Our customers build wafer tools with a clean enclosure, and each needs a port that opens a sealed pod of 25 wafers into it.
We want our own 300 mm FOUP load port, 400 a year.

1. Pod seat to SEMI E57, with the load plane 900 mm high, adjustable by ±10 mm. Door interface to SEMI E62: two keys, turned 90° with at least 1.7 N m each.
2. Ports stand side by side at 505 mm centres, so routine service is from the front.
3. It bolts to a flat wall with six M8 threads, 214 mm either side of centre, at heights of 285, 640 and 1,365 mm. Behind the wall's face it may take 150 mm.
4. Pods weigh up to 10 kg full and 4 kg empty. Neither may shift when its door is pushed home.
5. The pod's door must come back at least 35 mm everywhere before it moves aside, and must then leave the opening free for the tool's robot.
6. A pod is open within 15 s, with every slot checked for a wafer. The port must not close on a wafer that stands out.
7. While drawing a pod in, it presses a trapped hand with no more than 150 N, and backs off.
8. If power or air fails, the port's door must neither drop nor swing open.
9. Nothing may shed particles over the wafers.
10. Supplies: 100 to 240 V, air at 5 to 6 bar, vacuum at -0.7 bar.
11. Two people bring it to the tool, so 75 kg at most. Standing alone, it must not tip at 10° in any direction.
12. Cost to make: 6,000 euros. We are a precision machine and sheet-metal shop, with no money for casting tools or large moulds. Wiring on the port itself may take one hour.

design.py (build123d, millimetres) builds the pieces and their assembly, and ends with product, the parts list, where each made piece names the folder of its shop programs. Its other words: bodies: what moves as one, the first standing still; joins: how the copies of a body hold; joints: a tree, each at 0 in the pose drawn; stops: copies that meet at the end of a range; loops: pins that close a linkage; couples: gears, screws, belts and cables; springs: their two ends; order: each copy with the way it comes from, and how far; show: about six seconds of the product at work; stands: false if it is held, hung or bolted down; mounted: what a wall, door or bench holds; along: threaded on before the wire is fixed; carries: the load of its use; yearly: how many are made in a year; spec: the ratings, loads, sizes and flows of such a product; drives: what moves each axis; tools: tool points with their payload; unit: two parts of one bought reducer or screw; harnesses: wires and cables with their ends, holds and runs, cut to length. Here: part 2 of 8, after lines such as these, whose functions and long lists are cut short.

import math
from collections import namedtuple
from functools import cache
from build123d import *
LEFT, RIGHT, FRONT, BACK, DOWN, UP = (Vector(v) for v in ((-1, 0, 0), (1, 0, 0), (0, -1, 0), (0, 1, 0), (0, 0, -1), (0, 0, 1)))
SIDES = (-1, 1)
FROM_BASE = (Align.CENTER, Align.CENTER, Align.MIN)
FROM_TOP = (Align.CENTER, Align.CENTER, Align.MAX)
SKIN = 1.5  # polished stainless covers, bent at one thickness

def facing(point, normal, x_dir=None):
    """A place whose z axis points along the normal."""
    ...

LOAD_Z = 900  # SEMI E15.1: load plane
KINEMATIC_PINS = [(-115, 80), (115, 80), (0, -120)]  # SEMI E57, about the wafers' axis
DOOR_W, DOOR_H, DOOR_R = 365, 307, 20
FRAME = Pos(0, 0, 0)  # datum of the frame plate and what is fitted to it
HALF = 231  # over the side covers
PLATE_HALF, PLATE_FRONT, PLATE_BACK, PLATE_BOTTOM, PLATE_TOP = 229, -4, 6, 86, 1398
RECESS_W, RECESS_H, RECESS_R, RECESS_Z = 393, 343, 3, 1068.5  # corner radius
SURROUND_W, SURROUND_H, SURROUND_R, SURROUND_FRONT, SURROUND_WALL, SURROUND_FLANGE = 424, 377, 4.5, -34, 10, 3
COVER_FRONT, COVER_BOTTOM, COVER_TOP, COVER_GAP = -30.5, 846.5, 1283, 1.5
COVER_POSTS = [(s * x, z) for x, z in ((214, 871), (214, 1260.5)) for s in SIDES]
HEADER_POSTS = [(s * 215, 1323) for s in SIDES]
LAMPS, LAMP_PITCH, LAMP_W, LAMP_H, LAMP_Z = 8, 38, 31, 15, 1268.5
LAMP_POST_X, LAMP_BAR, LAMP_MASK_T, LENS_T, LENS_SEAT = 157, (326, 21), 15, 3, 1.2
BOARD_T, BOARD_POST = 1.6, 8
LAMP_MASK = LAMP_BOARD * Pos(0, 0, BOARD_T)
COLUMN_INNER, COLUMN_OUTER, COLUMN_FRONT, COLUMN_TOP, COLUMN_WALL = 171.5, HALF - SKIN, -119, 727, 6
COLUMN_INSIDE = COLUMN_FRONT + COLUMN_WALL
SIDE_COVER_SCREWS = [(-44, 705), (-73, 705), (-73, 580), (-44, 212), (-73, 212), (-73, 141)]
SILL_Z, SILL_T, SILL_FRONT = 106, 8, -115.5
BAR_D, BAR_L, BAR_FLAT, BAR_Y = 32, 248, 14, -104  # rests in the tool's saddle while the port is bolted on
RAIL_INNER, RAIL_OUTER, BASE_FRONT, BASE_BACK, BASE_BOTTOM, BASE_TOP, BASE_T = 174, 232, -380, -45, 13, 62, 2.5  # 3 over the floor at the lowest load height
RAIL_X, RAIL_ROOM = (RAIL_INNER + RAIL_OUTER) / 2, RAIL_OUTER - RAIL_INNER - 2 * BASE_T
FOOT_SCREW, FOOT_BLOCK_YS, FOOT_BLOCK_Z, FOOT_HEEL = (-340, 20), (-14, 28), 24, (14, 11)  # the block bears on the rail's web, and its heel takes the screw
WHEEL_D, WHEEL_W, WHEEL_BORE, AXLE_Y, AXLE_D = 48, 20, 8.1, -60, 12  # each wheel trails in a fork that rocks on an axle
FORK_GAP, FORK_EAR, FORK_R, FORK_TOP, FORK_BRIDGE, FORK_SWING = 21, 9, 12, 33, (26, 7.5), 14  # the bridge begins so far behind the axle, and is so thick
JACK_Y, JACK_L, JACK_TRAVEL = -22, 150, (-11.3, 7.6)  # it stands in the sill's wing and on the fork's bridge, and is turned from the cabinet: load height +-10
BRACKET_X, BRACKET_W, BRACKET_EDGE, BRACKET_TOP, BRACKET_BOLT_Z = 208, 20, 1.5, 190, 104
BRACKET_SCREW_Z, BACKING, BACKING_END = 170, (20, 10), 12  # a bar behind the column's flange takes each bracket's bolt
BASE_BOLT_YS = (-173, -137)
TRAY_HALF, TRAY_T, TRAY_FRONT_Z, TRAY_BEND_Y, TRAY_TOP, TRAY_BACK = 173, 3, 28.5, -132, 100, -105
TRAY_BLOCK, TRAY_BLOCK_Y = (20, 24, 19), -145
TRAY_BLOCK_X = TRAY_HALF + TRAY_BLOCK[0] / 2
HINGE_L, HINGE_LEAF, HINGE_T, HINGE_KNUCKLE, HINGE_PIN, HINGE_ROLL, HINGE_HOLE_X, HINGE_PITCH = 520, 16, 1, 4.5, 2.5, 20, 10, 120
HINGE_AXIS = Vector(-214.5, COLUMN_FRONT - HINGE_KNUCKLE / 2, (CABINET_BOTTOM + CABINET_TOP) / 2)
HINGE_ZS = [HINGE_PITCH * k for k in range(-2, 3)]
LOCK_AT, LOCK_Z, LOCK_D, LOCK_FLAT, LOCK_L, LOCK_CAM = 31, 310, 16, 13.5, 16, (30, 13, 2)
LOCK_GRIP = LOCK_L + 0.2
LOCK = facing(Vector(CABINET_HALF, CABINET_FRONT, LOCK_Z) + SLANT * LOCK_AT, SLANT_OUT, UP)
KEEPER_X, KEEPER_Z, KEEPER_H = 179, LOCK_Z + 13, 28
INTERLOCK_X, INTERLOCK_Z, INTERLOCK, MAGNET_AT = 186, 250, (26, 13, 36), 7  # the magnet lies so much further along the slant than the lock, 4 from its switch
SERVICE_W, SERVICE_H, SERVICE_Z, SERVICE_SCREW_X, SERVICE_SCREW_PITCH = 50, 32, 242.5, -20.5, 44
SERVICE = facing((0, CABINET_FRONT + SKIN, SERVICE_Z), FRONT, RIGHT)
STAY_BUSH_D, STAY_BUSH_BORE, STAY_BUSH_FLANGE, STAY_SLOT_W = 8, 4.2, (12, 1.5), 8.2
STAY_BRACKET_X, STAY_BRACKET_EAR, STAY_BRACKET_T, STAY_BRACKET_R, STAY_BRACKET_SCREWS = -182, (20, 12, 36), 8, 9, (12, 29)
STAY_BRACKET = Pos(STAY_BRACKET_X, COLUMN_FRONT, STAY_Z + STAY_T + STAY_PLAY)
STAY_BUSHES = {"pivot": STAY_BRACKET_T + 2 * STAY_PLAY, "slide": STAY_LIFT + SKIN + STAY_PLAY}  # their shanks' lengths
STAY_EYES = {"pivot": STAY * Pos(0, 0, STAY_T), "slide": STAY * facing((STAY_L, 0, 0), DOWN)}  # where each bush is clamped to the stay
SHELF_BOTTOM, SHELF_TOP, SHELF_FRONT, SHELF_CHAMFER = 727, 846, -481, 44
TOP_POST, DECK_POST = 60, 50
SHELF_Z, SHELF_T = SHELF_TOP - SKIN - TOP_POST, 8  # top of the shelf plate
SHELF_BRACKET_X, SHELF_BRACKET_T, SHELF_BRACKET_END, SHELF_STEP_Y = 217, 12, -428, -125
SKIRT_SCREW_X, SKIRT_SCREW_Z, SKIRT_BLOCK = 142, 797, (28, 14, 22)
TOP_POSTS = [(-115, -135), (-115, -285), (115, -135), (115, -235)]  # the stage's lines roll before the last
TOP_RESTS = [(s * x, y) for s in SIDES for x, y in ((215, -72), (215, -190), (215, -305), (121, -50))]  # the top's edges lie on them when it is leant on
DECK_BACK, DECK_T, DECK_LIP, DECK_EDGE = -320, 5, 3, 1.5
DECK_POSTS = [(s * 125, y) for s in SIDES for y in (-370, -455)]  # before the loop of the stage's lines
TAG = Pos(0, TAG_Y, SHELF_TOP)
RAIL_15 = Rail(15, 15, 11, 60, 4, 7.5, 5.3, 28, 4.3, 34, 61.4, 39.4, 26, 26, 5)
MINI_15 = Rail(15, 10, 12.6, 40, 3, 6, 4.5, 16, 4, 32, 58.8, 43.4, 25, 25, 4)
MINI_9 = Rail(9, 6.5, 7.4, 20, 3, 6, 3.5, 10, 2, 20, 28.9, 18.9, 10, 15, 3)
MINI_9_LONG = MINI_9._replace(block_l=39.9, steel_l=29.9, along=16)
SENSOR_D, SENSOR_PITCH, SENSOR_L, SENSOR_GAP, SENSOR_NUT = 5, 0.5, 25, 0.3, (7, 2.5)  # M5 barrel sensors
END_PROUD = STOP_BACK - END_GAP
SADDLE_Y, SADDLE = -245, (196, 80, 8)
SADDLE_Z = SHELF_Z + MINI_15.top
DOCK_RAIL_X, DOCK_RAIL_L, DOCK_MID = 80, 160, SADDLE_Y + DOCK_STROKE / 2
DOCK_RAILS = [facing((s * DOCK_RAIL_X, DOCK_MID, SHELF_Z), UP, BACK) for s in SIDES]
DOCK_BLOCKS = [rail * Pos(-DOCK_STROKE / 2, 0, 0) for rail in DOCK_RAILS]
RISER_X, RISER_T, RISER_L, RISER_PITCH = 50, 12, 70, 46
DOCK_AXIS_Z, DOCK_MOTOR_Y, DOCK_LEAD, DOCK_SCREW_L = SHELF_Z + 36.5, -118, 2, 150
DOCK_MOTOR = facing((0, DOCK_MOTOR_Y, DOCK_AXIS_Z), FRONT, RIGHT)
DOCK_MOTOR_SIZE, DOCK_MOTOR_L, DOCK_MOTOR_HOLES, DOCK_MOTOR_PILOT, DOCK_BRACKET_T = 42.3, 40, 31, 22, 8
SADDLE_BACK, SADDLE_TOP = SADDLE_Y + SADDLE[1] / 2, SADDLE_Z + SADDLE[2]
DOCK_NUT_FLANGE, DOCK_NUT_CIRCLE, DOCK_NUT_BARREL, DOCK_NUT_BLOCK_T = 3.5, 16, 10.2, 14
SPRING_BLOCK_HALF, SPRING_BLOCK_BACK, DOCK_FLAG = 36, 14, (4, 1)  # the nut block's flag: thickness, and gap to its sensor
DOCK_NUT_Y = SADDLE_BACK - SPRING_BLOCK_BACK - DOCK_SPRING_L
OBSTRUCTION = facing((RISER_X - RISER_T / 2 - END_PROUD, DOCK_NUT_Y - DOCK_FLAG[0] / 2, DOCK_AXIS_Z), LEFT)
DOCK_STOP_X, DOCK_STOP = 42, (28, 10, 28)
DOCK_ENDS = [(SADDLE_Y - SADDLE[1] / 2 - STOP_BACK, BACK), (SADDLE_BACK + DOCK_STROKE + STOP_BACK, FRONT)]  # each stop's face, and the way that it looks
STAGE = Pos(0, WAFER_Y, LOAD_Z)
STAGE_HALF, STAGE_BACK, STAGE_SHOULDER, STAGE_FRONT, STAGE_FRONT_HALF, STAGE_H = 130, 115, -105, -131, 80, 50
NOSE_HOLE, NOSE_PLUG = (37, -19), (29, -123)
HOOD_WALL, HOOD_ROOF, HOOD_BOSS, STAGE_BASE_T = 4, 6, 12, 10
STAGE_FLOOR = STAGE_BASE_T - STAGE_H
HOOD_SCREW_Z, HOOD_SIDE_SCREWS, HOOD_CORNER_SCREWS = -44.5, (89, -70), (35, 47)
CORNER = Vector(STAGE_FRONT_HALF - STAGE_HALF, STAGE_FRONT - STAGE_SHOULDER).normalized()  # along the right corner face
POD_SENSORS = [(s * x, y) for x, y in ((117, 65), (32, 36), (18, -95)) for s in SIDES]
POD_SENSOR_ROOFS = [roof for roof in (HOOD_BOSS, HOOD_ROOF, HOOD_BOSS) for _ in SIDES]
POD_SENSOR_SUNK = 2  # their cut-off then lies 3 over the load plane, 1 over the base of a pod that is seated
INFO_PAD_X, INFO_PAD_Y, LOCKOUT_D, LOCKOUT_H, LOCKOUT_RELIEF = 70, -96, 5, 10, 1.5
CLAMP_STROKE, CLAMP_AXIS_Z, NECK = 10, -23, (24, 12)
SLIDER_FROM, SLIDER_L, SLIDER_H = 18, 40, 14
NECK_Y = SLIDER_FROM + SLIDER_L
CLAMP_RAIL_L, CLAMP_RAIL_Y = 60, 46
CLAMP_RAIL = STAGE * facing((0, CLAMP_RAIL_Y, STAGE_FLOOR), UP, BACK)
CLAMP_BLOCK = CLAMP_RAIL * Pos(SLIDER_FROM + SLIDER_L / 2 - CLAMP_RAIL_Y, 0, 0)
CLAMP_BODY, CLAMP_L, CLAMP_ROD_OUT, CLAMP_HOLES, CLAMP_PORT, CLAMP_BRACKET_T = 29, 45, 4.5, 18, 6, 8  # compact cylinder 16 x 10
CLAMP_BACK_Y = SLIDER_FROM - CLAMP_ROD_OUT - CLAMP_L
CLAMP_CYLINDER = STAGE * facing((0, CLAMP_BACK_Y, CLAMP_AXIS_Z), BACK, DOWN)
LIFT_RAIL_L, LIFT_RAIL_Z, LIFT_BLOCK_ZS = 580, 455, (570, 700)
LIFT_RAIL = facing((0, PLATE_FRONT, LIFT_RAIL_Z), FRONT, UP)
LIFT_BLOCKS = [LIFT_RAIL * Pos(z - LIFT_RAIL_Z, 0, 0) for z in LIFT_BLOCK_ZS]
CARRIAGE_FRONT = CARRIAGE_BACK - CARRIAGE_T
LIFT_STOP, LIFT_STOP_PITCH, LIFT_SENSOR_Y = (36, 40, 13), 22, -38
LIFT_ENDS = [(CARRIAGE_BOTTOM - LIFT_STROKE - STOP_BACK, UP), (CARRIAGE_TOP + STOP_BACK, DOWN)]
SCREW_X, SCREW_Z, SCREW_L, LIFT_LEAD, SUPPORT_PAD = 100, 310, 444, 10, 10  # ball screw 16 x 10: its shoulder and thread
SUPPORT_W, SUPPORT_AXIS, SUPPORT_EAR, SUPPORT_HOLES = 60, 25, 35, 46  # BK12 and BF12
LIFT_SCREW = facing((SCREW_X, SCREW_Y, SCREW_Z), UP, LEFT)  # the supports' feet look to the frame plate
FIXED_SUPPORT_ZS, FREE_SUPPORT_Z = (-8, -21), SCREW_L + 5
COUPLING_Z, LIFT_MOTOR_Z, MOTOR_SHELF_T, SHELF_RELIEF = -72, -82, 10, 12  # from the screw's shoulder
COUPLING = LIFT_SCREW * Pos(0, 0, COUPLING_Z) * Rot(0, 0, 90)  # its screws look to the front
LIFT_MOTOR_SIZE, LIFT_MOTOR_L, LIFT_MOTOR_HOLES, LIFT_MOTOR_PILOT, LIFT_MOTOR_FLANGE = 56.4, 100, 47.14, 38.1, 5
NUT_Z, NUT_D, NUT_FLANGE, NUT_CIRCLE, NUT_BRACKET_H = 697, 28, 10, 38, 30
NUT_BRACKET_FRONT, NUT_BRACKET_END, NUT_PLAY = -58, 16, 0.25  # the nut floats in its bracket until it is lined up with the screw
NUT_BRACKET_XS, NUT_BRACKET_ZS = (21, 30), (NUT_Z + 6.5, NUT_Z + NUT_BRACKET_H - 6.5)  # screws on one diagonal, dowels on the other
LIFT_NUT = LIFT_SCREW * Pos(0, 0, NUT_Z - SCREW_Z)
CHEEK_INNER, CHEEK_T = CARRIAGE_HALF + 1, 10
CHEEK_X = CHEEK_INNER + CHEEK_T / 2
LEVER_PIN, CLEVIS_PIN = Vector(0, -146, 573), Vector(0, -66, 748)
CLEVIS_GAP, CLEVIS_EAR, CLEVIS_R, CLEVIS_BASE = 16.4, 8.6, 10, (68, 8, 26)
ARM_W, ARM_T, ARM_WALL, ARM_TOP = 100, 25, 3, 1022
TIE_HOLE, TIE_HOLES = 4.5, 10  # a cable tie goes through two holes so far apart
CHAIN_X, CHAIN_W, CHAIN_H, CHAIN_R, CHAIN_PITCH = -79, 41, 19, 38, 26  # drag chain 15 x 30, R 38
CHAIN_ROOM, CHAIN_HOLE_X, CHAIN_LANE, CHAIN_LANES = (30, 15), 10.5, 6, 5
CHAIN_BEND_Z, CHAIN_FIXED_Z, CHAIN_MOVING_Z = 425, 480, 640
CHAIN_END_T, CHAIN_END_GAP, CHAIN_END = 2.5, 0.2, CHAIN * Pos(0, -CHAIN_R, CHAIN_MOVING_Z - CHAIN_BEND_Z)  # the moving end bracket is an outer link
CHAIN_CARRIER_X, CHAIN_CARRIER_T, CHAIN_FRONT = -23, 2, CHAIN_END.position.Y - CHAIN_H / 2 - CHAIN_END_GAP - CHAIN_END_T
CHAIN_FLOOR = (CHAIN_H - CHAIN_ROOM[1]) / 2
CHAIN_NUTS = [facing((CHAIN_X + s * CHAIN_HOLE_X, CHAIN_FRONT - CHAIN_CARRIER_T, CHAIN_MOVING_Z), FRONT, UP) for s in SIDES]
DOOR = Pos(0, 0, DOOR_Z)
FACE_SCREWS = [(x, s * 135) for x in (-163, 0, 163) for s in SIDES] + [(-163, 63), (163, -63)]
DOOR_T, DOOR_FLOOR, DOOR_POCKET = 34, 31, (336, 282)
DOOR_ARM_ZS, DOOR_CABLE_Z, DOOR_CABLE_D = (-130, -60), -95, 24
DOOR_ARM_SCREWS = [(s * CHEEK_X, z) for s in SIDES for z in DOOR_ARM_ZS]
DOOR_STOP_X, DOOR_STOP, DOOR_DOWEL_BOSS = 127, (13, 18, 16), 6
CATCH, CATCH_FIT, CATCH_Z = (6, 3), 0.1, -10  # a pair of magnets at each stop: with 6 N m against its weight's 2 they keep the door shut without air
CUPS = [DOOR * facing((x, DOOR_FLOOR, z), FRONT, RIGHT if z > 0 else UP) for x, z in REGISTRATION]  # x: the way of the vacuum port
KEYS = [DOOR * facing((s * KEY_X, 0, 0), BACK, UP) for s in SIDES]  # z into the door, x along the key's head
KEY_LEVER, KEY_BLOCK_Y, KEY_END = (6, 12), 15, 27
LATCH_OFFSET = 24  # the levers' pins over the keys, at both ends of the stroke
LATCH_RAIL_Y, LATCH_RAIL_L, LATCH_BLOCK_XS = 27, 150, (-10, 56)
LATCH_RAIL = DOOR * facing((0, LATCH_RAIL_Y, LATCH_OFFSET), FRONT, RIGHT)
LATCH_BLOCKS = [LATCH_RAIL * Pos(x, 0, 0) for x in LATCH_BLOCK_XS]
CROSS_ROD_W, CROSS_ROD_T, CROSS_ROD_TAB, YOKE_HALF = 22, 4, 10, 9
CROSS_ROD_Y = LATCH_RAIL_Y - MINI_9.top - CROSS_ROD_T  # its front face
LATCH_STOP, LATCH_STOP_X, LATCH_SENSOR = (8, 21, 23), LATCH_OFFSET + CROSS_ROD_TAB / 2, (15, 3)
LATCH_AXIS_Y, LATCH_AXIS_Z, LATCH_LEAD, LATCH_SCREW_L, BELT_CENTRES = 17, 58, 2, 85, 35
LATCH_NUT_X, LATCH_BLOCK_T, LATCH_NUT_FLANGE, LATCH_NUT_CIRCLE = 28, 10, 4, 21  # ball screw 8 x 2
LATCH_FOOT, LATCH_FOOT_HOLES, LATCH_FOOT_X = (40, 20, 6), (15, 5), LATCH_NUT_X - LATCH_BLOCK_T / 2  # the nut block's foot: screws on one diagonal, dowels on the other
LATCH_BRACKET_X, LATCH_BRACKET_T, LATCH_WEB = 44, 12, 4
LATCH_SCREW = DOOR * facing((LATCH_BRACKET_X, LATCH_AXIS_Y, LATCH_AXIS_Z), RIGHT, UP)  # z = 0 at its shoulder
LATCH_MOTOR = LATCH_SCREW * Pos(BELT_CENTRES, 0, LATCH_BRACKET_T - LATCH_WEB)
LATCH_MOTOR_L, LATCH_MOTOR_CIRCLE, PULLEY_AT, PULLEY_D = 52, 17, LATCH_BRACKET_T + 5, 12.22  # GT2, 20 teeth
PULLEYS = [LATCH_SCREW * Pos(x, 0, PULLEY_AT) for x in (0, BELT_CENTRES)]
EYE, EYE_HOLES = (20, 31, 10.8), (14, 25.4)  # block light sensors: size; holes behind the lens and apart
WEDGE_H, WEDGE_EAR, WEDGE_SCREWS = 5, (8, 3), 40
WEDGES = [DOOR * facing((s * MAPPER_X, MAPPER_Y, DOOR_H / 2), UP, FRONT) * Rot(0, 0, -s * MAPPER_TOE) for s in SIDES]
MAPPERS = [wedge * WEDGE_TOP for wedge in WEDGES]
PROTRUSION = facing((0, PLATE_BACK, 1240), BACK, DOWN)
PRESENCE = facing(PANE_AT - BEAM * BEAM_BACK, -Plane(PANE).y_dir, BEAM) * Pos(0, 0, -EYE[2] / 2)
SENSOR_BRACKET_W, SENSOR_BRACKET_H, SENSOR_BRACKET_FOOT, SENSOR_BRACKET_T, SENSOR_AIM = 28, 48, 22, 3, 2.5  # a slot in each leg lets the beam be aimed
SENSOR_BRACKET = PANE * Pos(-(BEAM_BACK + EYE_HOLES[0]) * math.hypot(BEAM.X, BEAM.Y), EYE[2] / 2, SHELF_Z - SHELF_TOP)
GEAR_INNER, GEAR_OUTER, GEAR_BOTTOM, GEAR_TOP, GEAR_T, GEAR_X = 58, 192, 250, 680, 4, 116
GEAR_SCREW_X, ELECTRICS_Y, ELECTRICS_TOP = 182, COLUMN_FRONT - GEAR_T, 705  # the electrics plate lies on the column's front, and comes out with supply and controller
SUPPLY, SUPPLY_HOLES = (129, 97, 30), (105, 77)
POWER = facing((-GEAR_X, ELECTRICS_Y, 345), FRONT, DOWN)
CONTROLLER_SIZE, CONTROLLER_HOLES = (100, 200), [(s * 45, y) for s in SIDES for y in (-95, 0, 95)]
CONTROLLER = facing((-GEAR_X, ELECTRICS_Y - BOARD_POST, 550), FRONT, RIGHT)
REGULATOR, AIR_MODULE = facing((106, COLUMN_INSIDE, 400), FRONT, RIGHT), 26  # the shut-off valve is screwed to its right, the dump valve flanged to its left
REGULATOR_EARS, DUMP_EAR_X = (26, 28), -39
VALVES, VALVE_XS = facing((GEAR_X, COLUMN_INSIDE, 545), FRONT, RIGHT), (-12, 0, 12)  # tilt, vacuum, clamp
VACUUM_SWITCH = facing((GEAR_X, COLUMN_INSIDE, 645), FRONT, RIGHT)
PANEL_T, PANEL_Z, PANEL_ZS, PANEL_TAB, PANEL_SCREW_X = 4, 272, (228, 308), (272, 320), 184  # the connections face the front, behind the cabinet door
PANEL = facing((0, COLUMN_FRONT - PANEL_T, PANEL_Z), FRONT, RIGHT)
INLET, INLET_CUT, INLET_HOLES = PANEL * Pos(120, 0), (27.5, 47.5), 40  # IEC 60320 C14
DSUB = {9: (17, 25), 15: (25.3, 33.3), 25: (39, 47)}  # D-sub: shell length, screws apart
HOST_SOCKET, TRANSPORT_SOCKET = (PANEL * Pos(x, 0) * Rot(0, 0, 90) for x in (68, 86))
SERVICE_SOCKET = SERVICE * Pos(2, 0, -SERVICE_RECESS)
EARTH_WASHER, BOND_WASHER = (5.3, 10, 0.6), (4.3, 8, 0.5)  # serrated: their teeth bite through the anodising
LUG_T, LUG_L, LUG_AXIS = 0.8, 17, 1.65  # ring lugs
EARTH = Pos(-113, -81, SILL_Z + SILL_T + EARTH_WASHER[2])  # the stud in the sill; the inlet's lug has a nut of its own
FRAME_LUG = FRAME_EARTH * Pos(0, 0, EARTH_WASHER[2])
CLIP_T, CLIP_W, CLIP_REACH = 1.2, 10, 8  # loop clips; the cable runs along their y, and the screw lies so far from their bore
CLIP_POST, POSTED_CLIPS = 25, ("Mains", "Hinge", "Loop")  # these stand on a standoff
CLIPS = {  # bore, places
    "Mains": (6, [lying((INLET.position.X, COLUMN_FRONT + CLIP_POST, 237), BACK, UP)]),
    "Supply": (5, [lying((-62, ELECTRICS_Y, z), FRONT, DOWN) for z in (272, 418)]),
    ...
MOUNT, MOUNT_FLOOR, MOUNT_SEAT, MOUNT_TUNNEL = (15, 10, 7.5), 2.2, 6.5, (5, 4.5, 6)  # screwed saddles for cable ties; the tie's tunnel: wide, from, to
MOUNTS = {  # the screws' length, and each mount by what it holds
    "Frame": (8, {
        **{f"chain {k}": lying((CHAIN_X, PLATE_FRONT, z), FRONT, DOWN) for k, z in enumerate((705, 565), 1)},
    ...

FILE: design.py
SENSE, GND = "+24VS", "GND"
PODS, POD_NETS = ([f"{word}{k + 1}" for k in range(len(POD_SENSORS))] for word in ("pod ", "POD"))
E84_IN = {14: "VALID", 15: "CS_0", 16: "CS_1", 17: "AM_AVBL", 18: "TR_REQ", 19: "BUSY", 20: "COMPT", 21: "CONT"}  # SEMI E84, by the pins of its D-sub
E84_OUT = {1: "L_REQ", 2: "U_REQ", 4: "READY", 7: "HO_AVBL", 8: "ES"}
E84 = E84_IN | E84_OUT | {23: SENSE, 24: GND, 25: "E84_COM"}


def pnp(signal):
    return [signal, SENSE, GND]


def phases(axis):
    return [f"{axis}_{end}" for end in ("A2", "A1", "B2", "B1")]


PINS = {  # the controller's headers, J1 onward, and the nets on their pins
    "power": [GND, "+24V_IN"],
    "interlock": ["LOOP", "DOOR_SHUT", "SECOND_1", "SECOND_2"],
    "host": ["SAFE", "DOOR_SHUT", "SECOND_2", "SECOND_3", "HOST_RXD", "HOST_TXD", GND],
    "service": [GND, "SERVICE_RXD", "SERVICE_TXD"],
    "transport": [E84[pin] for pin in sorted(E84)],
    "lift motor": [*phases("LIFT"), "VM", "BRAKE", "+5V", GND, "ENCODER_A", "ENCODER_B"],
    "dock motor": phases("DOCK"),
    "door": ["KEY_1", "KEY_2", "LATCHED", "UNLATCHED", "MAP1", "MAP2", SENSE, GND],
    "stage": [*POD_NETS, "CLAMPED", "UNCLAMPED", "OBSTRUCTION", SENSE, GND],
    "tilt": ["TILTED", "UPRIGHT", SENSE, GND],
    "valves": ["TILT_OUT", "TILT_IN", "VACUUM_ON", "CLAMP_ON", "CLAMP_OFF", "COILS", "COILS", "AIR_ON"],
    "lamps": [SENSE, SENSE, *[f"LAMP{k + 1}" for k in range(LAMPS)]],
    "antenna": ["ANTENNA", "ANT_1"],
    "air switches": [*pnp("AIR_OK"), *pnp("VACUUM")],
    **{name: pnp(name.upper().replace(" ", "_")) for name in ("presence", "protrusion", "docked", "undocked", "lift up", "lift down")},
    **{f"{name} button": [name.upper(), SENSE] for name in ("load", "unload")},
}
JUNCTION_POST, DOOR_BOARD_BOSS, JUNCTION_EDGE = 6, 4, 4.5
Header = namedtuple("Header", "family entry at turn nets")  # a side entry looks to -y before it is turned
Junction = namedtuple("Junction", "place size corners headers")
ALL_CORNERS = [(s, t) for s in SIDES for t in SIDES]
JUNCTIONS = {  # one on each body that moves: its sensors plug in there, and one cable leads on to the controller
    "Stage": Junction(STAGE * Pos(-86, -48, STAGE_FLOOR + JUNCTION_POST), (54, 92), ALL_CORNERS, {
        "cable": Header("PH", "Horizontal", (20, -24), 90, PINS["stage"]),
        **{net.lower(): Header("PH", "Vertical", (17, 10 * k - 4), 0, pnp(net)) for k, net in enumerate(("OBSTRUCTION", "UNCLAMPED", "CLAMPED"))},
        **{PODS[k]: Header("PH", "Vertical", (8 * k - 20, 30), 90, pnp(net)) for k, net in enumerate(POD_NETS)}}),
    "Tilt": Junction(facing((-35, CARRIAGE_FRONT - JUNCTION_POST, 705), FRONT, RIGHT), (26, 52), ALL_CORNERS[2:], {
        "cable": Header("PH", "Vertical", (-3, -10), 0, PINS["tilt"]),
        **{net.lower(): Header("PH", "Vertical", (-3, 10 - 10 * k), 0, pnp(net)) for k, net in enumerate(PINS["tilt"][:2])}}),
    "Door": Junction(DOOR * facing((-124, DOOR_FLOOR - DOOR_BOARD_BOSS, -88), FRONT, RIGHT), (76, 46), ALL_CORNERS, {
        "cable": Header("XH", "Horizontal", (28, 0), 90, PINS["door"]),
        **{name: Header("PH", "Horizontal", (11 * k - 22, 16), 180, PINS["door"][:2] if name == "motor" else pnp(name.upper())) for k, name in enumerate(("map1", "map2", "motor", "unlatched", "latched"))}}),
}


def junction_holes(name):
    _, (wide, long), corners, _ = JUNCTIONS[name]
    return [(s * (wide / 2 - JUNCTION_EDGE), t * (long / 2 - JUNCTION_EDGE)) for s, t in corners]


# ---------------------------------------------------------------- screws: every hole that takes one follows from this list
CAP, BUTTON, SUNK, GRUB, HEX, POST, JACK = "ISO4762", "ISO7380", "ISO10642", "ISO4026", "ISO4017", "standoff", "screwlock"
PITCH = {2.5: 0.45, 3: 0.5, 4: 0.7, 5: 0.8, 6: 1, 8: 1.25, 10: 1.5}
CLEARANCE = {2.5: 2.9, 3: 3.4, 4: 4.5, 5: 5.5, 6: 6.6, 8: 9}
CAP_HEAD = {2.5: 4.5, 3: 5.5, 4: 7, 5: 8.5, 6: 10, 8: 13}
SOCKET = {2.5: 2, 3: 2.5, 4: 3, 5: 4, 6: 5, 8: 6}
POST_STUD, POST_FLATS = 6, {3: 5.5, 4: 7}
JACK_FLATS, JACK_H, JACK_DEEP = 4.8, 5, 4  # a D-sub's screwlock holds the socket and takes the plug's screw
Screw = namedtuple("Screw", "kind m length seats")


def seats(normal, points, place=FRAME):
    """Where screws bear, their heads looking along the normal."""
    return [place * facing(point, normal) for point in points]


def both_sides(points):
    return [(s * x, y, z) for s in SIDES for x, y, z in points]


def grid(along, across, z):
    return [(a * along / 2, b * across / 2, z) for a in SIDES for b in SIDES]


def ring(diameter, angles, z):
    return [(diameter / 2 * math.cos(math.radians(a)), diameter / 2 * math.sin(math.radians(a)), z) for a in angles]


def rail_holes(rail, length):
    count = int((length - 10) // rail.pitch) + 1
    return [((k - (count - 1) / 2) * rail.pitch, 0, rail.height - rail.sink) for k in range(count)]


def on_each(places, normal, points):
    return [seat for place in places for seat in seats(normal, points, place)]


DIAGONALS, LATCH_NUT_ANGLES = (45, 135, 225, 315), (30, 150, 210, 330)
SHELF_UNDER = SHELF_Z - SHELF_T
EYE_SCREWS = [(-EYE_HOLES[0], s * EYE_HOLES[1] / 2, EYE[2]) for s in SIDES]
RISER_YS = [SADDLE_Y + s * RISER_PITCH / 2 for s in SIDES]
DOCK_STOPS = [facing((DOCK_STOP_X, y, SHELF_Z), UP, Vector(way.Y, 0, 0)) for y, way in DOCK_ENDS]  # each looks along its y
LIFT_STOPS = [facing((0, PLATE_FRONT, z), FRONT, Vector(way.Z, 0, 0)) for z, way in LIFT_ENDS]
LATCH_STOPS = [DOOR * Pos(s * (LATCH_STOP_X + LATCH_STOP[0] / 2), DOOR_FLOOR, -1.5) for s in SIDES]
DOCK_SENSOR = facing((0, END_PROUD, MINI_15.top + SADDLE[2] / 2), BACK)
LIFT_SENSOR = facing((0, END_PROUD, PLATE_FRONT - LIFT_SENSOR_Y), BACK)
BUFFERS = {axis: [stop * facing((s * 9, 0, sensor.position.Z), BACK) for stop in stops for s in SIDES] for axis, stops, sensor in (("Dock", DOCK_STOPS, DOCK_SENSOR), ("Lift", LIFT_STOPS, LIFT_SENSOR))}
SENSORS = {  # where each looks out, how thick the wall is that holds it, and how far it stands out of that wall
    "Pod": [(STAGE * Pos(x, y, -POD_SENSOR_SUNK), roof, -POD_SENSOR_SUNK) for (x, y), roof in zip(POD_SENSORS, POD_SENSOR_ROOFS)],
    "Dock": [(stop * DOCK_SENSOR, DOCK_STOP[1], END_PROUD) for stop in DOCK_STOPS],
    "Obstruction": [(OBSTRUCTION, RISER_T, END_PROUD)],
    "Lift": [(stop * LIFT_SENSOR, LIFT_STOP[2], END_PROUD) for stop in LIFT_STOPS],
    "Latch": [(DOOR * facing((s * (LATCH_STOP_X + SENSOR_GAP), *LATCH_SENSOR), LEFT * s), LATCH_STOP[0], -SENSOR_GAP) for s in SIDES],
}
DOOR_STOPS = [DOOR * Pos(s * DOOR_STOP_X, PLATE_BACK, -DOOR_H / 2) for s in SIDES]
CATCHES = {side: [stop * facing((0, 0, CATCH_Z), way) for stop in DOOR_STOPS] for side, way in (("Door", FRONT), ("Frame", BACK))}  # the mouths of the magnets' seats
SKIRT_BLOCKS = [Pos(s * SKIRT_SCREW_X, SHELF_FRONT + SKIN, SHELF_Z) for s in SIDES]
SCREWS = {  # screws and nuts in the drives, the port door and the stay go in with a low-outgassing thread locker
    "Column screw": Screw(SUNK, 5, 16, seats(BACK, both_sides([(185, PLATE_BACK, z) for z in (130, 320, 510, 700)]))),
    "Sill screw": Screw(SUNK, 4, 20, seats(BACK, both_sides([(x, PLATE_BACK, SILL_Z + SILL_T / 2) for x in (45, 120)]))),
    "Sill wing screw": Screw(SUNK, 4, 20, [facing((s * COLUMN_OUTER, y, SILL_Z + SILL_T / 2), RIGHT * s) for s in SIDES for y in (-40, -64, -88)]),
    "Kick panel screw": Screw(BUTTON, 4, 8, seats(DOWN, both_sides([(150, -97, SILL_Z - SKIN)]))),
    "Mounting bar screw": Screw(CAP, 6, 25, seats(UP, both_sides([(80, BAR_Y, SILL_Z + SILL_T)]))),
    "Side cover screw": Screw(BUTTON, 4, 8, [facing((s * HALF, y, z), RIGHT * s) for s in SIDES for y, z in SIDE_COVER_SCREWS]),
    "Surround screw": Screw(SUNK, 4, 20, seats(BACK, both_sides([(x, PLATE_BACK, RECESS_Z + s * z) for s in SIDES for x, z in (((RECESS_W + SURROUND_WALL) / 2, 110), (100, (RECESS_H + SURROUND_WALL) / 2))]))),
    "Cover standoff": Screw(POST, 4, 25, seats(FRONT, [(x, PLATE_FRONT, z) for x, z in COVER_POSTS + HEADER_POSTS])),
    "Cover screw": Screw(BUTTON, 4, 8, seats(FRONT, [(x, COVER_FRONT, z) for x, z in COVER_POSTS + HEADER_POSTS])),
    "Lamp standoff": Screw(POST, 3, BOARD_POST, seats(FRONT, both_sides([(LAMP_POST_X, PLATE_FRONT, LAMP_Z)]))),
    "Lamp screw": Screw(CAP, 3, 16, seats(UP, both_sides([(LAMP_POST_X, 0, 10)]), LAMP_MASK)),
    "Guard screw": Screw(BUTTON, 4, 10, seats(BACK, both_sides([(197.5, PLATE_BACK + SKIN, z) for z in (180, 490, 800)]))),
    "Protrusion sensor screw": Screw(CAP, 3, 16, seats(UP, EYE_SCREWS, PROTRUSION)),
    # base
    "Bracket bolt": Screw(CAP, 8, 50, seats(FRONT, both_sides([(BRACKET_X, -152, BRACKET_BOLT_Z)]))),
    "Bracket top screw": Screw(CAP, 6, 30, seats(BACK, both_sides([(BRACKET_X, COLUMN_INSIDE + BACKING[1], BRACKET_SCREW_Z)]))),
    "Base bolt": Screw(CAP, 6, 40, seats(DOWN, both_sides([(BRACKET_X, y, 45) for y in BASE_BOLT_YS]))),
    "Rail block screw": Screw(BUTTON, 4, 10, [facing((s * RAIL_OUTER, y, z), RIGHT * s) for s in SIDES for y, z in ((-140, 23), (-133, 53))]),
    "Foot block screw": Screw(BUTTON, 4, 10, [facing((s * RAIL_OUTER, *FOOT_SCREW), RIGHT * s) for s in SIDES]),
    "Jack screw": Screw(HEX, 8, JACK_L, seats(UP, both_sides([(RAIL_X, JACK_Y, WHEEL_D / 2 + FORK_TOP + JACK_L)]))),
    "Axle screw": Screw(BUTTON, 4, 10, [facing((s * RAIL_X + t * (RAIL_OUTER - RAIL_X), AXLE_Y, WHEEL_D / 2), RIGHT * t) for s in SIDES for t in SIDES]),
    "Tray block screw": Screw(CAP, 5, 30, seats(DOWN, both_sides([(TRAY_BLOCK_X, TRAY_BLOCK_Y + 6, 43)]))),
    "Tray screw": Screw(CAP, 5, 12, [facing((s * (TRAY_HALF - TRAY_T), TRAY_BLOCK_Y - 6, 72), LEFT * s) for s in SIDES]),
    # cabinet
    "Hinge screw": Screw(CAP, 3, 10, seats(BACK, [(HINGE_AXIS.X + HINGE_HOLE_X, COLUMN_INSIDE, HINGE_AXIS.Z + z) for z in HINGE_ZS])),
    "Lock cam screw": Screw(BUTTON, 5, 6, seats(DOWN, [(0, 0, -LOCK_GRIP - LOCK_CAM[2])], LOCK)),
    "Keeper screw": Screw(CAP, 4, 12, seats(BACK, [(KEEPER_X, COLUMN_INSIDE, KEEPER_Z + z) for z in (6, KEEPER_H - 6)])),
    "Stay bracket screw": Screw(CAP, 5, 16, seats(BACK, [(0, COLUMN_WALL, z) for z in STAY_BRACKET_SCREWS], STAY_BRACKET)),
    **{f"Stay {eye} screw": Screw(BUTTON, 4, length, seats(UP, [(0, 0, STAY_BUSHES[eye] + STAY_BUSH_FLANGE[1])], STAY_EYES[eye])) for eye, length in (("pivot", 14), ("slide", 8))},
    "Interlock screw": Screw(CAP, 4, 16, seats(FRONT, [(INTERLOCK_X, COLUMN_FRONT - 10, INTERLOCK_Z + s * 11) for s in SIDES])),
    "Service screw": Screw(BUTTON, 3, 10, seats(UP, [(SERVICE_SCREW_X, s * SERVICE_SCREW_PITCH / 2, SKIN) for s in SIDES], SERVICE)),
    "Service socket screw": Screw(JACK, 3, 8, seats(UP, both_sides([(DSUB[15][1] / 2, 0, 1)]), SERVICE_SOCKET)),
    # shelf
    "Shelf bracket screw": Screw(SUNK, 6, 25, seats(BACK, both_sides([(SHELF_BRACKET_X, PLATE_BACK, z) for z in (738, 764)]))),
    "Shelf edge screw": Screw(SUNK, 4, 20, seats(BACK, both_sides([(x, PLATE_BACK, SHELF_Z - SHELF_T / 2) for x in (60, 150)]))),
    "Shelf plate screw": Screw(CAP, 5, 16, seats(UP, both_sides([(SHELF_BRACKET_X, y, SHELF_Z) for y in (-50, -160, -280, -400)]))),
    "Shelf floor screw": Screw(BUTTON, 4, 12, seats(DOWN, both_sides([(SHELF_BRACKET_X, y, SHELF_BOTTOM - SKIN) for y in (-160, -400)]))),
    "Skirt block screw": Screw(CAP, 4, 16, on_each(SKIRT_BLOCKS, DOWN, both_sides([(8, SKIRT_BLOCK[1] / 2, -SHELF_T)]))),
    "Skirt screw": Screw(BUTTON, 4, 10, seats(FRONT, both_sides([(SKIRT_SCREW_X, SHELF_FRONT, SKIRT_SCREW_Z)]))),
    "Top standoff": Screw(POST, 4, TOP_POST, seats(UP, [(x, y, SHELF_Z) for x, y in TOP_POSTS])),
    "Top rest": Screw(POST, 4, TOP_POST, seats(UP, [(x, y, SHELF_Z) for x, y in TOP_RESTS])),
    "Top screw": Screw(BUTTON, 4, 8, seats(UP, [(x, y, SHELF_TOP) for x, y in TOP_POSTS])),
    "Deck standoff": Screw(POST, 4, DECK_POST, seats(DOWN, [(x, y, SHELF_Z + DECK_POST) for x, y in DECK_POSTS])),
    "Deck screw": Screw(CAP, 4, 16, seats(DOWN, [(x, y, SHELF_UNDER) for x, y in DECK_POSTS])),
    "Tag screw": Screw(CAP, 4, 14, seats(DOWN, [(0, s * 27, -DECK_T) for s in SIDES], TAG)),
    "Sensor bracket screw": Screw(BUTTON, 4, 8, seats(UP, both_sides([(8, SENSOR_BRACKET_FOOT - 6, SENSOR_BRACKET_T)]), SENSOR_BRACKET)),
    "Presence sensor screw": Screw(CAP, 3, 20, seats(UP, EYE_SCREWS, PRESENCE)),
    # dock drive
    "Dock rail screw": Screw(CAP, 3, 12, on_each(DOCK_RAILS, UP, rail_holes(MINI_15, DOCK_RAIL_L))),
    "Saddle screw": Screw(CAP, 3, 8, on_each(DOCK_BLOCKS, UP, grid(MINI_15.along, MINI_15.across, MINI_15.top + 4.5))),
    "Riser screw": Screw(CAP, 5, 16, seats(DOWN, both_sides([(RISER_X, y, SADDLE_Z) for y in RISER_YS]))),
    "Spring block screw": Screw(CAP, 4, 30, seats(UP, both_sides([(14, SADDLE_BACK - SPRING_BLOCK_BACK / 2, 2 * DOCK_AXIS_Z - SADDLE_TOP)]))),
    "Dock nut screw": Screw(CAP, 3, 10, seats(DOWN, ring(DOCK_NUT_CIRCLE, DIAGONALS, DOCK_MOTOR_Y - DOCK_NUT_Y - DOCK_NUT_FLANGE), DOCK_MOTOR)),
    "Dock motor screw": Screw(CAP, 3, 8, seats(UP, grid(DOCK_MOTOR_HOLES, DOCK_MOTOR_HOLES, 4), DOCK_MOTOR)),
    "Dock bracket screw": Screw(CAP, 4, 16, seats(DOWN, both_sides([(16, DOCK_MOTOR_Y - DOCK_BRACKET_T / 2, SHELF_UNDER)]))),
    "Dock stop screw": Screw(CAP, 4, 16, on_each(DOCK_STOPS, DOWN, both_sides([(8, -DOCK_STOP[1] / 2, -SHELF_T)]))),
    # stage
    "Stage screw": Screw(CAP, 5, 16, seats(UP, both_sides([(RISER_X, y, LOAD_Z - STAGE_H + 4) for y in RISER_YS]))),
    "Hood screw": Screw(BUTTON, 3, 10, [STAGE * facing((s * STAGE_HALF, y, HOOD_SCREW_Z), RIGHT * s) for s in SIDES for y in HOOD_SIDE_SCREWS]
                        + [STAGE * facing((s * (STAGE_HALF + CORNER.X * d), STAGE_SHOULDER + CORNER.Y * d, HOOD_SCREW_Z), (-s * CORNER.Y, CORNER.X, 0)) for s in SIDES for d in HOOD_CORNER_SCREWS]),
    "Pin screw": Screw(CAP, 4, 12, seats(DOWN, [(x, y, -HOOD_BOSS) for x, y in KINEMATIC_PINS], STAGE)),
    "Info pad plug": Screw(SUNK, 5, 10, seats(UP, [(-INFO_PAD_X, INFO_PAD_Y, 0)], STAGE)),
    "Nose plug": Screw(SUNK, 5, 8, seats(UP, both_sides([(*NOSE_PLUG, 0)]), STAGE)),  # they close two threads for a carrier adapter
    "Clamp rail screw": Screw(CAP, 3, 10, seats(UP, rail_holes(MINI_9, CLAMP_RAIL_L), CLAMP_RAIL)),
    "Slider screw": Screw(CAP, 3, 12, seats(UP, grid(MINI_9_LONG.along, MINI_9.across, MINI_9.top + 9.5), CLAMP_BLOCK)),
    "Clamp rod screw": Screw(CAP, 4, 16, seats(BACK, [(0, SLIDER_FROM + 8, CLAMP_AXIS_Z)], STAGE)),

    "Clamp cylinder screw": Screw(CAP, 4, 16, seats(DOWN, grid(CLAMP_HOLES, CLAMP_HOLES, -CLAMP_BRACKET_T), CLAMP_CYLINDER)),
    "Clamp bracket screw": Screw(CAP, 4, 16, seats(DOWN, both_sides([(18, CLAMP_BACK_Y - CLAMP_BRACKET_T / 2, STAGE_FLOOR - 5)]), STAGE)),
    "Hook screw": Screw(CAP, 4, 18, seats(BACK, both_sides([(7.5, NECK_Y + NECK[1], CLAMP_AXIS_Z)]), STAGE)),
    # lift and tilt
    "Lift rail screw": Screw(CAP, 4, 16, seats(UP, rail_holes(RAIL_15, LIFT_RAIL_L), LIFT_RAIL)),
    "Carriage screw": Screw(CAP, 4, 12, on_each(LIFT_BLOCKS, UP, grid(RAIL_15.along, RAIL_15.across, RAIL_15.top + 7.5))),
    "Lift stop screw": Screw(CAP, 5, 25, on_each(LIFT_STOPS, UP, both_sides([(LIFT_STOP_PITCH / 2, -LIFT_STOP[2] / 2, 16)]))),
    "Support screw": Screw(CAP, 6, 55, seats(BACK, both_sides([(SUPPORT_HOLES / 2, SUPPORT_EAR - SUPPORT_AXIS, z) for z in (*FIXED_SUPPORT_ZS, FREE_SUPPORT_Z)]), LIFT_SCREW)),
    "Screw base screw": Screw(CAP, 6, 20, seats(BACK, both_sides([(SUPPORT_HOLES / 2, -SUPPORT_AXIS, -55)]), LIFT_SCREW)),
    "Lift motor screw": Screw(CAP, 5, 14, seats(DOWN, grid(LIFT_MOTOR_HOLES, LIFT_MOTOR_HOLES, LIFT_MOTOR_Z - LIFT_MOTOR_FLANGE), LIFT_SCREW)),
    "Coupling screw": Screw(CAP, 3, 8, seats(RIGHT, [(3, 8.5, z) for z in (4, 28)], COUPLING)),
    "Lift nut screw": Screw(CAP, 5, 20, seats(DOWN, ring(NUT_CIRCLE, DIAGONALS, -NUT_FLANGE), LIFT_NUT)),
    "Nut bracket screw": Screw(CAP, 5, 25, seats(FRONT, [(x, NUT_BRACKET_FRONT, z) for x, z in zip(NUT_BRACKET_XS, NUT_BRACKET_ZS)])),
    "Clevis screw": Screw(CAP, 5, 16, seats(FRONT, both_sides([(26, CARRIAGE_FRONT - CLEVIS_BASE[1], CLEVIS_PIN.Z - 1)]))),
    "Cross pin screw": Screw(CAP, 5, 20, [facing(LEVER_PIN + RIGHT * s * (CHEEK_INNER + CHEEK_T), RIGHT * s) for s in SIDES]),
    "Arm screw": Screw(CAP, 5, 16, seats(BACK, both_sides([(CHEEK_X, DOOR_T + ARM_WALL, z) for z in (515, 555, 595)]))),
    "Chain screw": Screw(BUTTON, 4, 10, seats(FRONT, [(CHAIN_X + s * CHAIN_HOLE_X, PLATE_FRONT - CHAIN_FLOOR, CHAIN_FIXED_Z) for s in SIDES])),
    "Chain end screw": Screw(SUNK, 3, 8, on_each(CHAIN_NUTS, DOWN, [(0, 0, -CHAIN_CARRIER_T - CHAIN_END_T)])),
    "Chain carrier screw": Screw(CAP, 4, 10, seats(FRONT, [(CHAIN_CARRIER_X, CARRIAGE_FRONT - CHAIN_CARRIER_T, CHAIN_MOVING_Z + s * 8) for s in SIDES])),
    # port door
    "Door screw": Screw(CAP, 5, 16, seats(BACK, [(x, DOOR_T + ARM_WALL, z) for x, z in DOOR_ARM_SCREWS], DOOR)),
    "Face screw": Screw(SUNK, 3, 10, seats(FRONT, [(x, 0, z) for x, z in FACE_SCREWS], DOOR)),
    "Key block screw": Screw(SUNK, 3, 12, on_each(KEYS, UP, [(-18, s * 9, DOOR_T) for s in SIDES])),
    "Key screw": Screw(BUTTON, 5, 8, on_each(KEYS, UP, [(0, 0, KEY_END)])),
    "Holder screw": Screw(SUNK, 4, 12, on_each(CUPS, DOWN, [(0, s * 8, DOOR_FLOOR - DOOR_T) for s in SIDES])),
    "Latch rail screw": Screw(CAP, 3, 8, seats(UP, rail_holes(MINI_9, LATCH_RAIL_L), LATCH_RAIL)),
    "Cross rod screw": Screw(BUTTON, 3, 6, on_each(LATCH_BLOCKS, UP, grid(MINI_9.along, MINI_9.across, MINI_9.top + CROSS_ROD_T))),
    "Latch block screw": Screw(CAP, 3, 10, seats(FRONT, [(LATCH_FOOT_X + s * LATCH_FOOT_HOLES[0], CROSS_ROD_Y - LATCH_FOOT[2], LATCH_OFFSET - s * LATCH_FOOT_HOLES[1]) for s in SIDES], DOOR)),
    "Latch nut screw": Screw(CAP, 3, 10, seats(UP, ring(LATCH_NUT_CIRCLE, LATCH_NUT_ANGLES, LATCH_NUT_X + LATCH_NUT_FLANGE - LATCH_BRACKET_X), LATCH_SCREW)),
    "Latch bracket screw": Screw(SUNK, 4, 12, seats(BACK, [(LATCH_BRACKET_X + LATCH_BRACKET_T / 2, DOOR_T, LATCH_AXIS_Z + s * 12) for s in SIDES], DOOR)),
    "Latch motor screw": Screw(CAP, 2.5, 8, seats(UP, ring(LATCH_MOTOR_CIRCLE, DIAGONALS, LATCH_WEB), LATCH_MOTOR)),
    "Pulley set screw": Screw(GRUB, 3, 5, on_each(PULLEYS, BACK, [(0, 7.5, 3.5)])),
    "Latch stop screw": Screw(SUNK, 3, 10, on_each(LATCH_STOPS, BACK, [(0, DOOR_T - DOOR_FLOOR, s * 6) for s in SIDES])),
    "Door stop screw": Screw(CAP, 4, 12, on_each(DOOR_STOPS, DOWN, [(0, DOOR_STOP[1] / 2, -5)])),
    "Mapper screw": Screw(CAP, 3, 16, on_each(MAPPERS, UP, EYE_SCREWS)),
    "Wedge screw": Screw(BUTTON, 3, 8, on_each(WEDGES, UP, [(-EYE[0] / 2, s * WEDGE_SCREWS / 2, WEDGE_EAR[1]) for s in SIDES])),
    # controls and air
    "Electrics plate screw": Screw(CAP, 4, 10, seats(FRONT, [(-GEAR_SCREW_X, ELECTRICS_Y - BOND_WASHER[2], z) for z in (290, 490, 660)])),
    "Panel screw": Screw(CAP, 4, 10, seats(UP, [(PANEL_SCREW_X, z - PANEL_Z, BOND_WASHER[2]) for z in (PANEL_TAB[0] + 8, PANEL_TAB[1] - 8)], PANEL)),
    "Pneumatics plate screw": Screw(SUNK, 4, 10, seats(FRONT, [(GEAR_SCREW_X, COLUMN_FRONT, z) for z in (390, 490, 660)])),
    "Supply screw": Screw(CAP, 3, 6, seats(DOWN, grid(*SUPPLY_HOLES, -GEAR_T), POWER)),  # the supply takes 2 mm at most
    "Controller standoff": Screw(POST, 3, BOARD_POST, seats(UP, [(x, y, -BOARD_POST) for x, y in CONTROLLER_HOLES], CONTROLLER)),
    "Controller screw": Screw(CAP, 3, 6, seats(UP, [(x, y, BOARD_T) for x, y in CONTROLLER_HOLES], CONTROLLER)),
    "Air unit screw": Screw(CAP, 4, 8, seats(UP, both_sides([(*REGULATOR_EARS, 4)]) + [(DUMP_EAR_X, REGULATOR_EARS[1], 4)], REGULATOR)
                            + seats(UP, both_sides([(26, 0, 4)]), VALVES) + seats(UP, both_sides([(20, 0, 4)]), VACUUM_SWITCH)),
    "Inlet screw": Screw(SUNK, 3, 10, seats(UP, both_sides([(INLET_HOLES / 2, 0, 3)]), INLET)),
    "Socket screw": Screw(JACK, 3, 8, seats(UP, both_sides([(DSUB[9][1] / 2, 0, 1)]), HOST_SOCKET) + seats(UP, both_sides([(DSUB[25][1] / 2, 0, 1)]), TRANSPORT_SOCKET)),
    "Earth screw": Screw(CAP, 5, 30, seats(DOWN, [(0, 0, -SILL_T - EARTH_WASHER[2])], EARTH)),
    "Frame earth screw": Screw(CAP, 5, 10, seats(UP, [(0, 0, LUG_T)], FRAME_LUG)),
    **{f"{name} clip screw": Screw(BUTTON, 4, 8, on_each(places, UP, [(bore / 2 + CLIP_REACH, 0, 2 * CLIP_T)])) for name, (bore, places) in CLIPS.items()},
    **{f"{name} clip standoff": Screw(POST, 4, CLIP_POST, on_each(CLIPS[name][1], UP, [(CLIPS[name][0] / 2 + CLIP_REACH, 0, -CLIP_POST)])) for name in POSTED_CLIPS},
    **{f"{name} mount screw": Screw(BUTTON, 4, length, on_each(places.values(), UP, [(0, 0, MOUNT_FLOOR)])) for name, (length, places) in MOUNTS.items()},
    **{f"{name} board standoff": Screw(POST, 3, JUNCTION_POST, seats(UP, [(x, y, -JUNCTION_POST) for x, y in junction_holes(name)], JUNCTIONS[name].place)) for name in ("Stage", "Tilt")},
    **{f"{name} board screw": Screw(CAP, 3, length, seats(UP, [(x, y, BOARD_T) for x, y in junction_holes(name)], JUNCTIONS[name].place)) for name, length in (("Stage", 5), ("Tilt", 5), ("Door", 8))},
}

# ---------------------------------------------------------------- dowels: each stands on a face of the piece that it is pressed into
TIGHT, SLIP = -0.02, 0.02  # reamed holes, against the dowel's size
DOWEL_LEAD = {3: 0.5, 4: 0.63, 5: 0.8}
Dowel = namedtuple("Dowel", "d length proud piece seats")
DOWELS = {
    "Lift rail dowel": Dowel(4, 12, 4, "Frame plate", seats(UP, [(x, RAIL_15.width / 2 + 2, 0) for x in (-240, 0, 240)], LIFT_RAIL)),  # the rail is pushed against them
    "Screw base dowel": Dowel(4, 12, 5, "Frame plate", seats(BACK, [(0, -SUPPORT_AXIS - SUPPORT_PAD, z) for z in (-8, -54)], LIFT_SCREW)),
    "Nut bracket dowel": Dowel(4, 12, 6, "Lift carriage", seats(FRONT, [(x, CARRIAGE_FRONT, z) for x, z in zip(NUT_BRACKET_XS, NUT_BRACKET_ZS[::-1])])),
    "Shelf dowel": Dowel(5, 16, 6, "Shelf bracket", seats(UP, both_sides([(SHELF_BRACKET_X, -105, SHELF_UNDER)]))),
    "Dock rail dowel": Dowel(3, 10, 3.5, "Shelf plate", seats(UP, [(s * 60, MINI_15.width / 2 + 1.5, 0) for s in SIDES], DOCK_RAILS[0])),  # the left rail is the datum
    "Dock bracket dowel": Dowel(3, 10, 4, "Shelf plate", seats(UP, both_sides([(8, DOCK_MOTOR_Y - DOCK_BRACKET_T / 2, SHELF_Z)]))),
    "Riser dowel": Dowel(4, 12, 5, "Saddle", seats(UP, both_sides([(RISER_X, SADDLE_Y, SADDLE_TOP)]))),
    "Stage dowel": Dowel(4, 12, 5, "Stage riser", seats(UP, both_sides([(RISER_X, SADDLE_Y + 10, LOAD_Z - STAGE_H)]))),
    "Key block dowel": Dowel(3, 8, 2.5, "Key block", on_each(KEYS, UP, [(-18, 0, DOOR_FLOOR), (8, 11, DOOR_FLOOR)])),
    "Latch block dowel": Dowel(3, 8, 4, "Cross rod", seats(FRONT, [(LATCH_FOOT_X + s * LATCH_FOOT_HOLES[0], CROSS_ROD_Y, LATCH_OFFSET + s * LATCH_FOOT_HOLES[1]) for s in SIDES], DOOR)),
    **{f"{side.title()} arm dowel": Dowel(4, 12, 4, f"Cheek {side}", seats(BACK, [(s * CHEEK_X, DOOR_T, 535)])) for s, side in zip(SIDES, ("left", "right"))},
    "Door dowel": Dowel(4, 12, 4, "Door body", seats(BACK, both_sides([(CHEEK_X, DOOR_T, DOOR_CABLE_Z)]), DOOR)),
}


# ---------------------------------------------------------------- features that many pieces share
def block(x, y, z, mode=Mode.ADD):
    """A box between two values on each axis."""
    with Locations((sum(x) / 2, sum(y) / 2, sum(z) / 2)):
        Box(abs(x[1] - x[0]), abs(y[1] - y[0]), abs(z[1] - z[0]), mode=mode)


def rounds(*steps, mode=Mode.ADD):
    """Cylinders on the z axis: (diameter, from, to)."""
    for diameter, start, end in steps:
        with Locations((0, 0, (start + end) / 2)):
            Cylinder(diameter / 2, abs(end - start), mode=mode)


def hexagon(flats, start, end, mode=Mode.ADD, turn=0):
    with BuildSketch(Plane.XY.offset(start)) as outline:
        RegularPolygon(flats / 2, 6, major_radius=False, rotation=turn)
    extrude(outline.sketch, amount=end - start, mode=mode)


def drill(places, diameter, depth):
    with Locations(*places):
        Cylinder(diameter / 2, depth, align=FROM_TOP, mode=Mode.SUBTRACT)


def local(name, origin):
    return [origin.inverse() * seat for seat in SCREWS[name].seats]


def clear_for(name, origin=FRAME, counterbore=0):
    """Clearance holes for the screws of that name, in the piece that stands at origin."""
    screw, places = SCREWS[name], local(name, origin)
    drill(places, CLEARANCE[screw.m], screw.length)
    with Locations(*places):
        if screw.kind == SUNK:
            Cone(0, 1.12 * screw.m, 1.12 * screw.m, align=FROM_TOP, mode=Mode.SUBTRACT)
        if counterbore:
            Cylinder(CAP_HEAD[screw.m] / 2 + 0.5, counterbore, align=FROM_BASE, mode=Mode.SUBTRACT)


def blind_hole(places, diameter, depth):
    """It ends in the drill's point."""
    drill(places, diameter, depth)
    with Locations(*[place * Pos(0, 0, -depth) for place in places]):
        Cone(0, diameter / 2, 0.3 * diameter, align=FROM_TOP, mode=Mode.SUBTRACT)


def blind_tap(places, m, depth):
    """Threads of that depth; the core hole runs on for two pitches."""
    drill(places, m, depth)
    blind_hole(places, m - PITCH[m], depth + 2 * PITCH[m])


def tap_for(name, origin=FRAME, through=0):
    """Tapped holes for the screws of that name: blind, or running on so far past their tips."""
    screw, places = SCREWS[name], local(name, origin)
    tip = POST_STUD if screw.kind == POST else screw.length
    if through:
        drill(places, screw.m, tip + through)
    else:
        blind_tap(places, screw.m, tip + 1.5 * PITCH[screw.m])


def ream_for(name, fit, origin=FRAME, through=0):
    """Reamed holes for the dowels of that name: blind, or through a wall of that thickness."""
    dowel = DOWELS[name]
    places = [origin.inverse() * seat * Rot(0 if fit == TIGHT else 180, 0, 0) for seat in dowel.seats]
    depth = through or (dowel.length - dowel.proud if fit == TIGHT else dowel.proud) + 1
    drill(places, dowel.d + fit, depth)
    if not through:
        blind_hole(places, dowel.d - 0.2, depth + 1)


def tie_holes(place, wall):
    drill([place * Pos(s * TIE_HOLES / 2, 0) for s in SIDES], TIE_HOLE, wall)


def across(y):
    """The plane square to y there: its x is x, its y is z, and it looks to the front."""
    return Plane.XZ.offset(-y)


def rounded(corners):
    """An outline through corners (u, v) or (u, v, radius)."""
    with BuildSketch() as outline:
        Polygon(*[corner[:2] for corner in corners], align=None)
        for u, v, radius in (corner for corner in corners if len(corner) == 3):
            fillet(outline.vertices().sort_by_distance((u, v, 0))[0], radius)
    return outline.sketch


def bent(path, t):
    """Section of a sheet bent at one thickness: one face follows the path, the metal lies to its left."""
    points = [Vector(*p) for p in path]
    ways = [(b - a).normalized() for a, b in zip(points, points[1:])]
    near, far = [], []
    for point, before, after in zip(points, ways[:1] + ways, ways + ways[-1:]):
        mitre = Vector(-before.Y - after.Y, before.X + after.X) / (1 + before.dot(after))
        turn = before.cross(after).Z
        radii = ((), ()) if abs(turn) < 1e-6 else ((2 * t,), (t,)) if turn > 0 else ((t,), (2 * t,))
        near.append((point.X, point.Y, *radii[0]))
        far.append((point.X + t * mitre.X, point.Y + t * mitre.Y, *radii[1]))
    return rounded(near + far[::-1])


def flange(start, end, out, toward, leg, t, wider=(0, 0)):
    """A square bend that begins on the line from start to end of the outer face, and its leg, which may be wider at either end."""
    start, end = Vector(start), Vector(end)
    along, length = (end - start).normalized(), (end - start).length
    with BuildPart() as fold:
        with BuildSketch(Plane(origin=start, x_dir=out, z_dir=out.cross(toward))):
            with Locations((0, 2 * t)):
                Circle(2 * t)
                Circle(t, mode=Mode.SUBTRACT)
            Rectangle(2 * t, 2 * t, align=Align.MIN, mode=Mode.INTERSECT)
        extrude(amount=length, dir=along)
        with BuildSketch(Plane(origin=start - along * wider[0], x_dir=out, z_dir=out.cross(toward))):
            with Locations((t, 2 * t)):
                Rectangle(t, leg - 2 * t, align=Align.MIN)
        extrude(amount=length + sum(wider), dir=along)
    return fold.part


def left_hand(part):
    with BuildPart() as other:
        add(part.mirror(Plane.YZ))
    return other.part
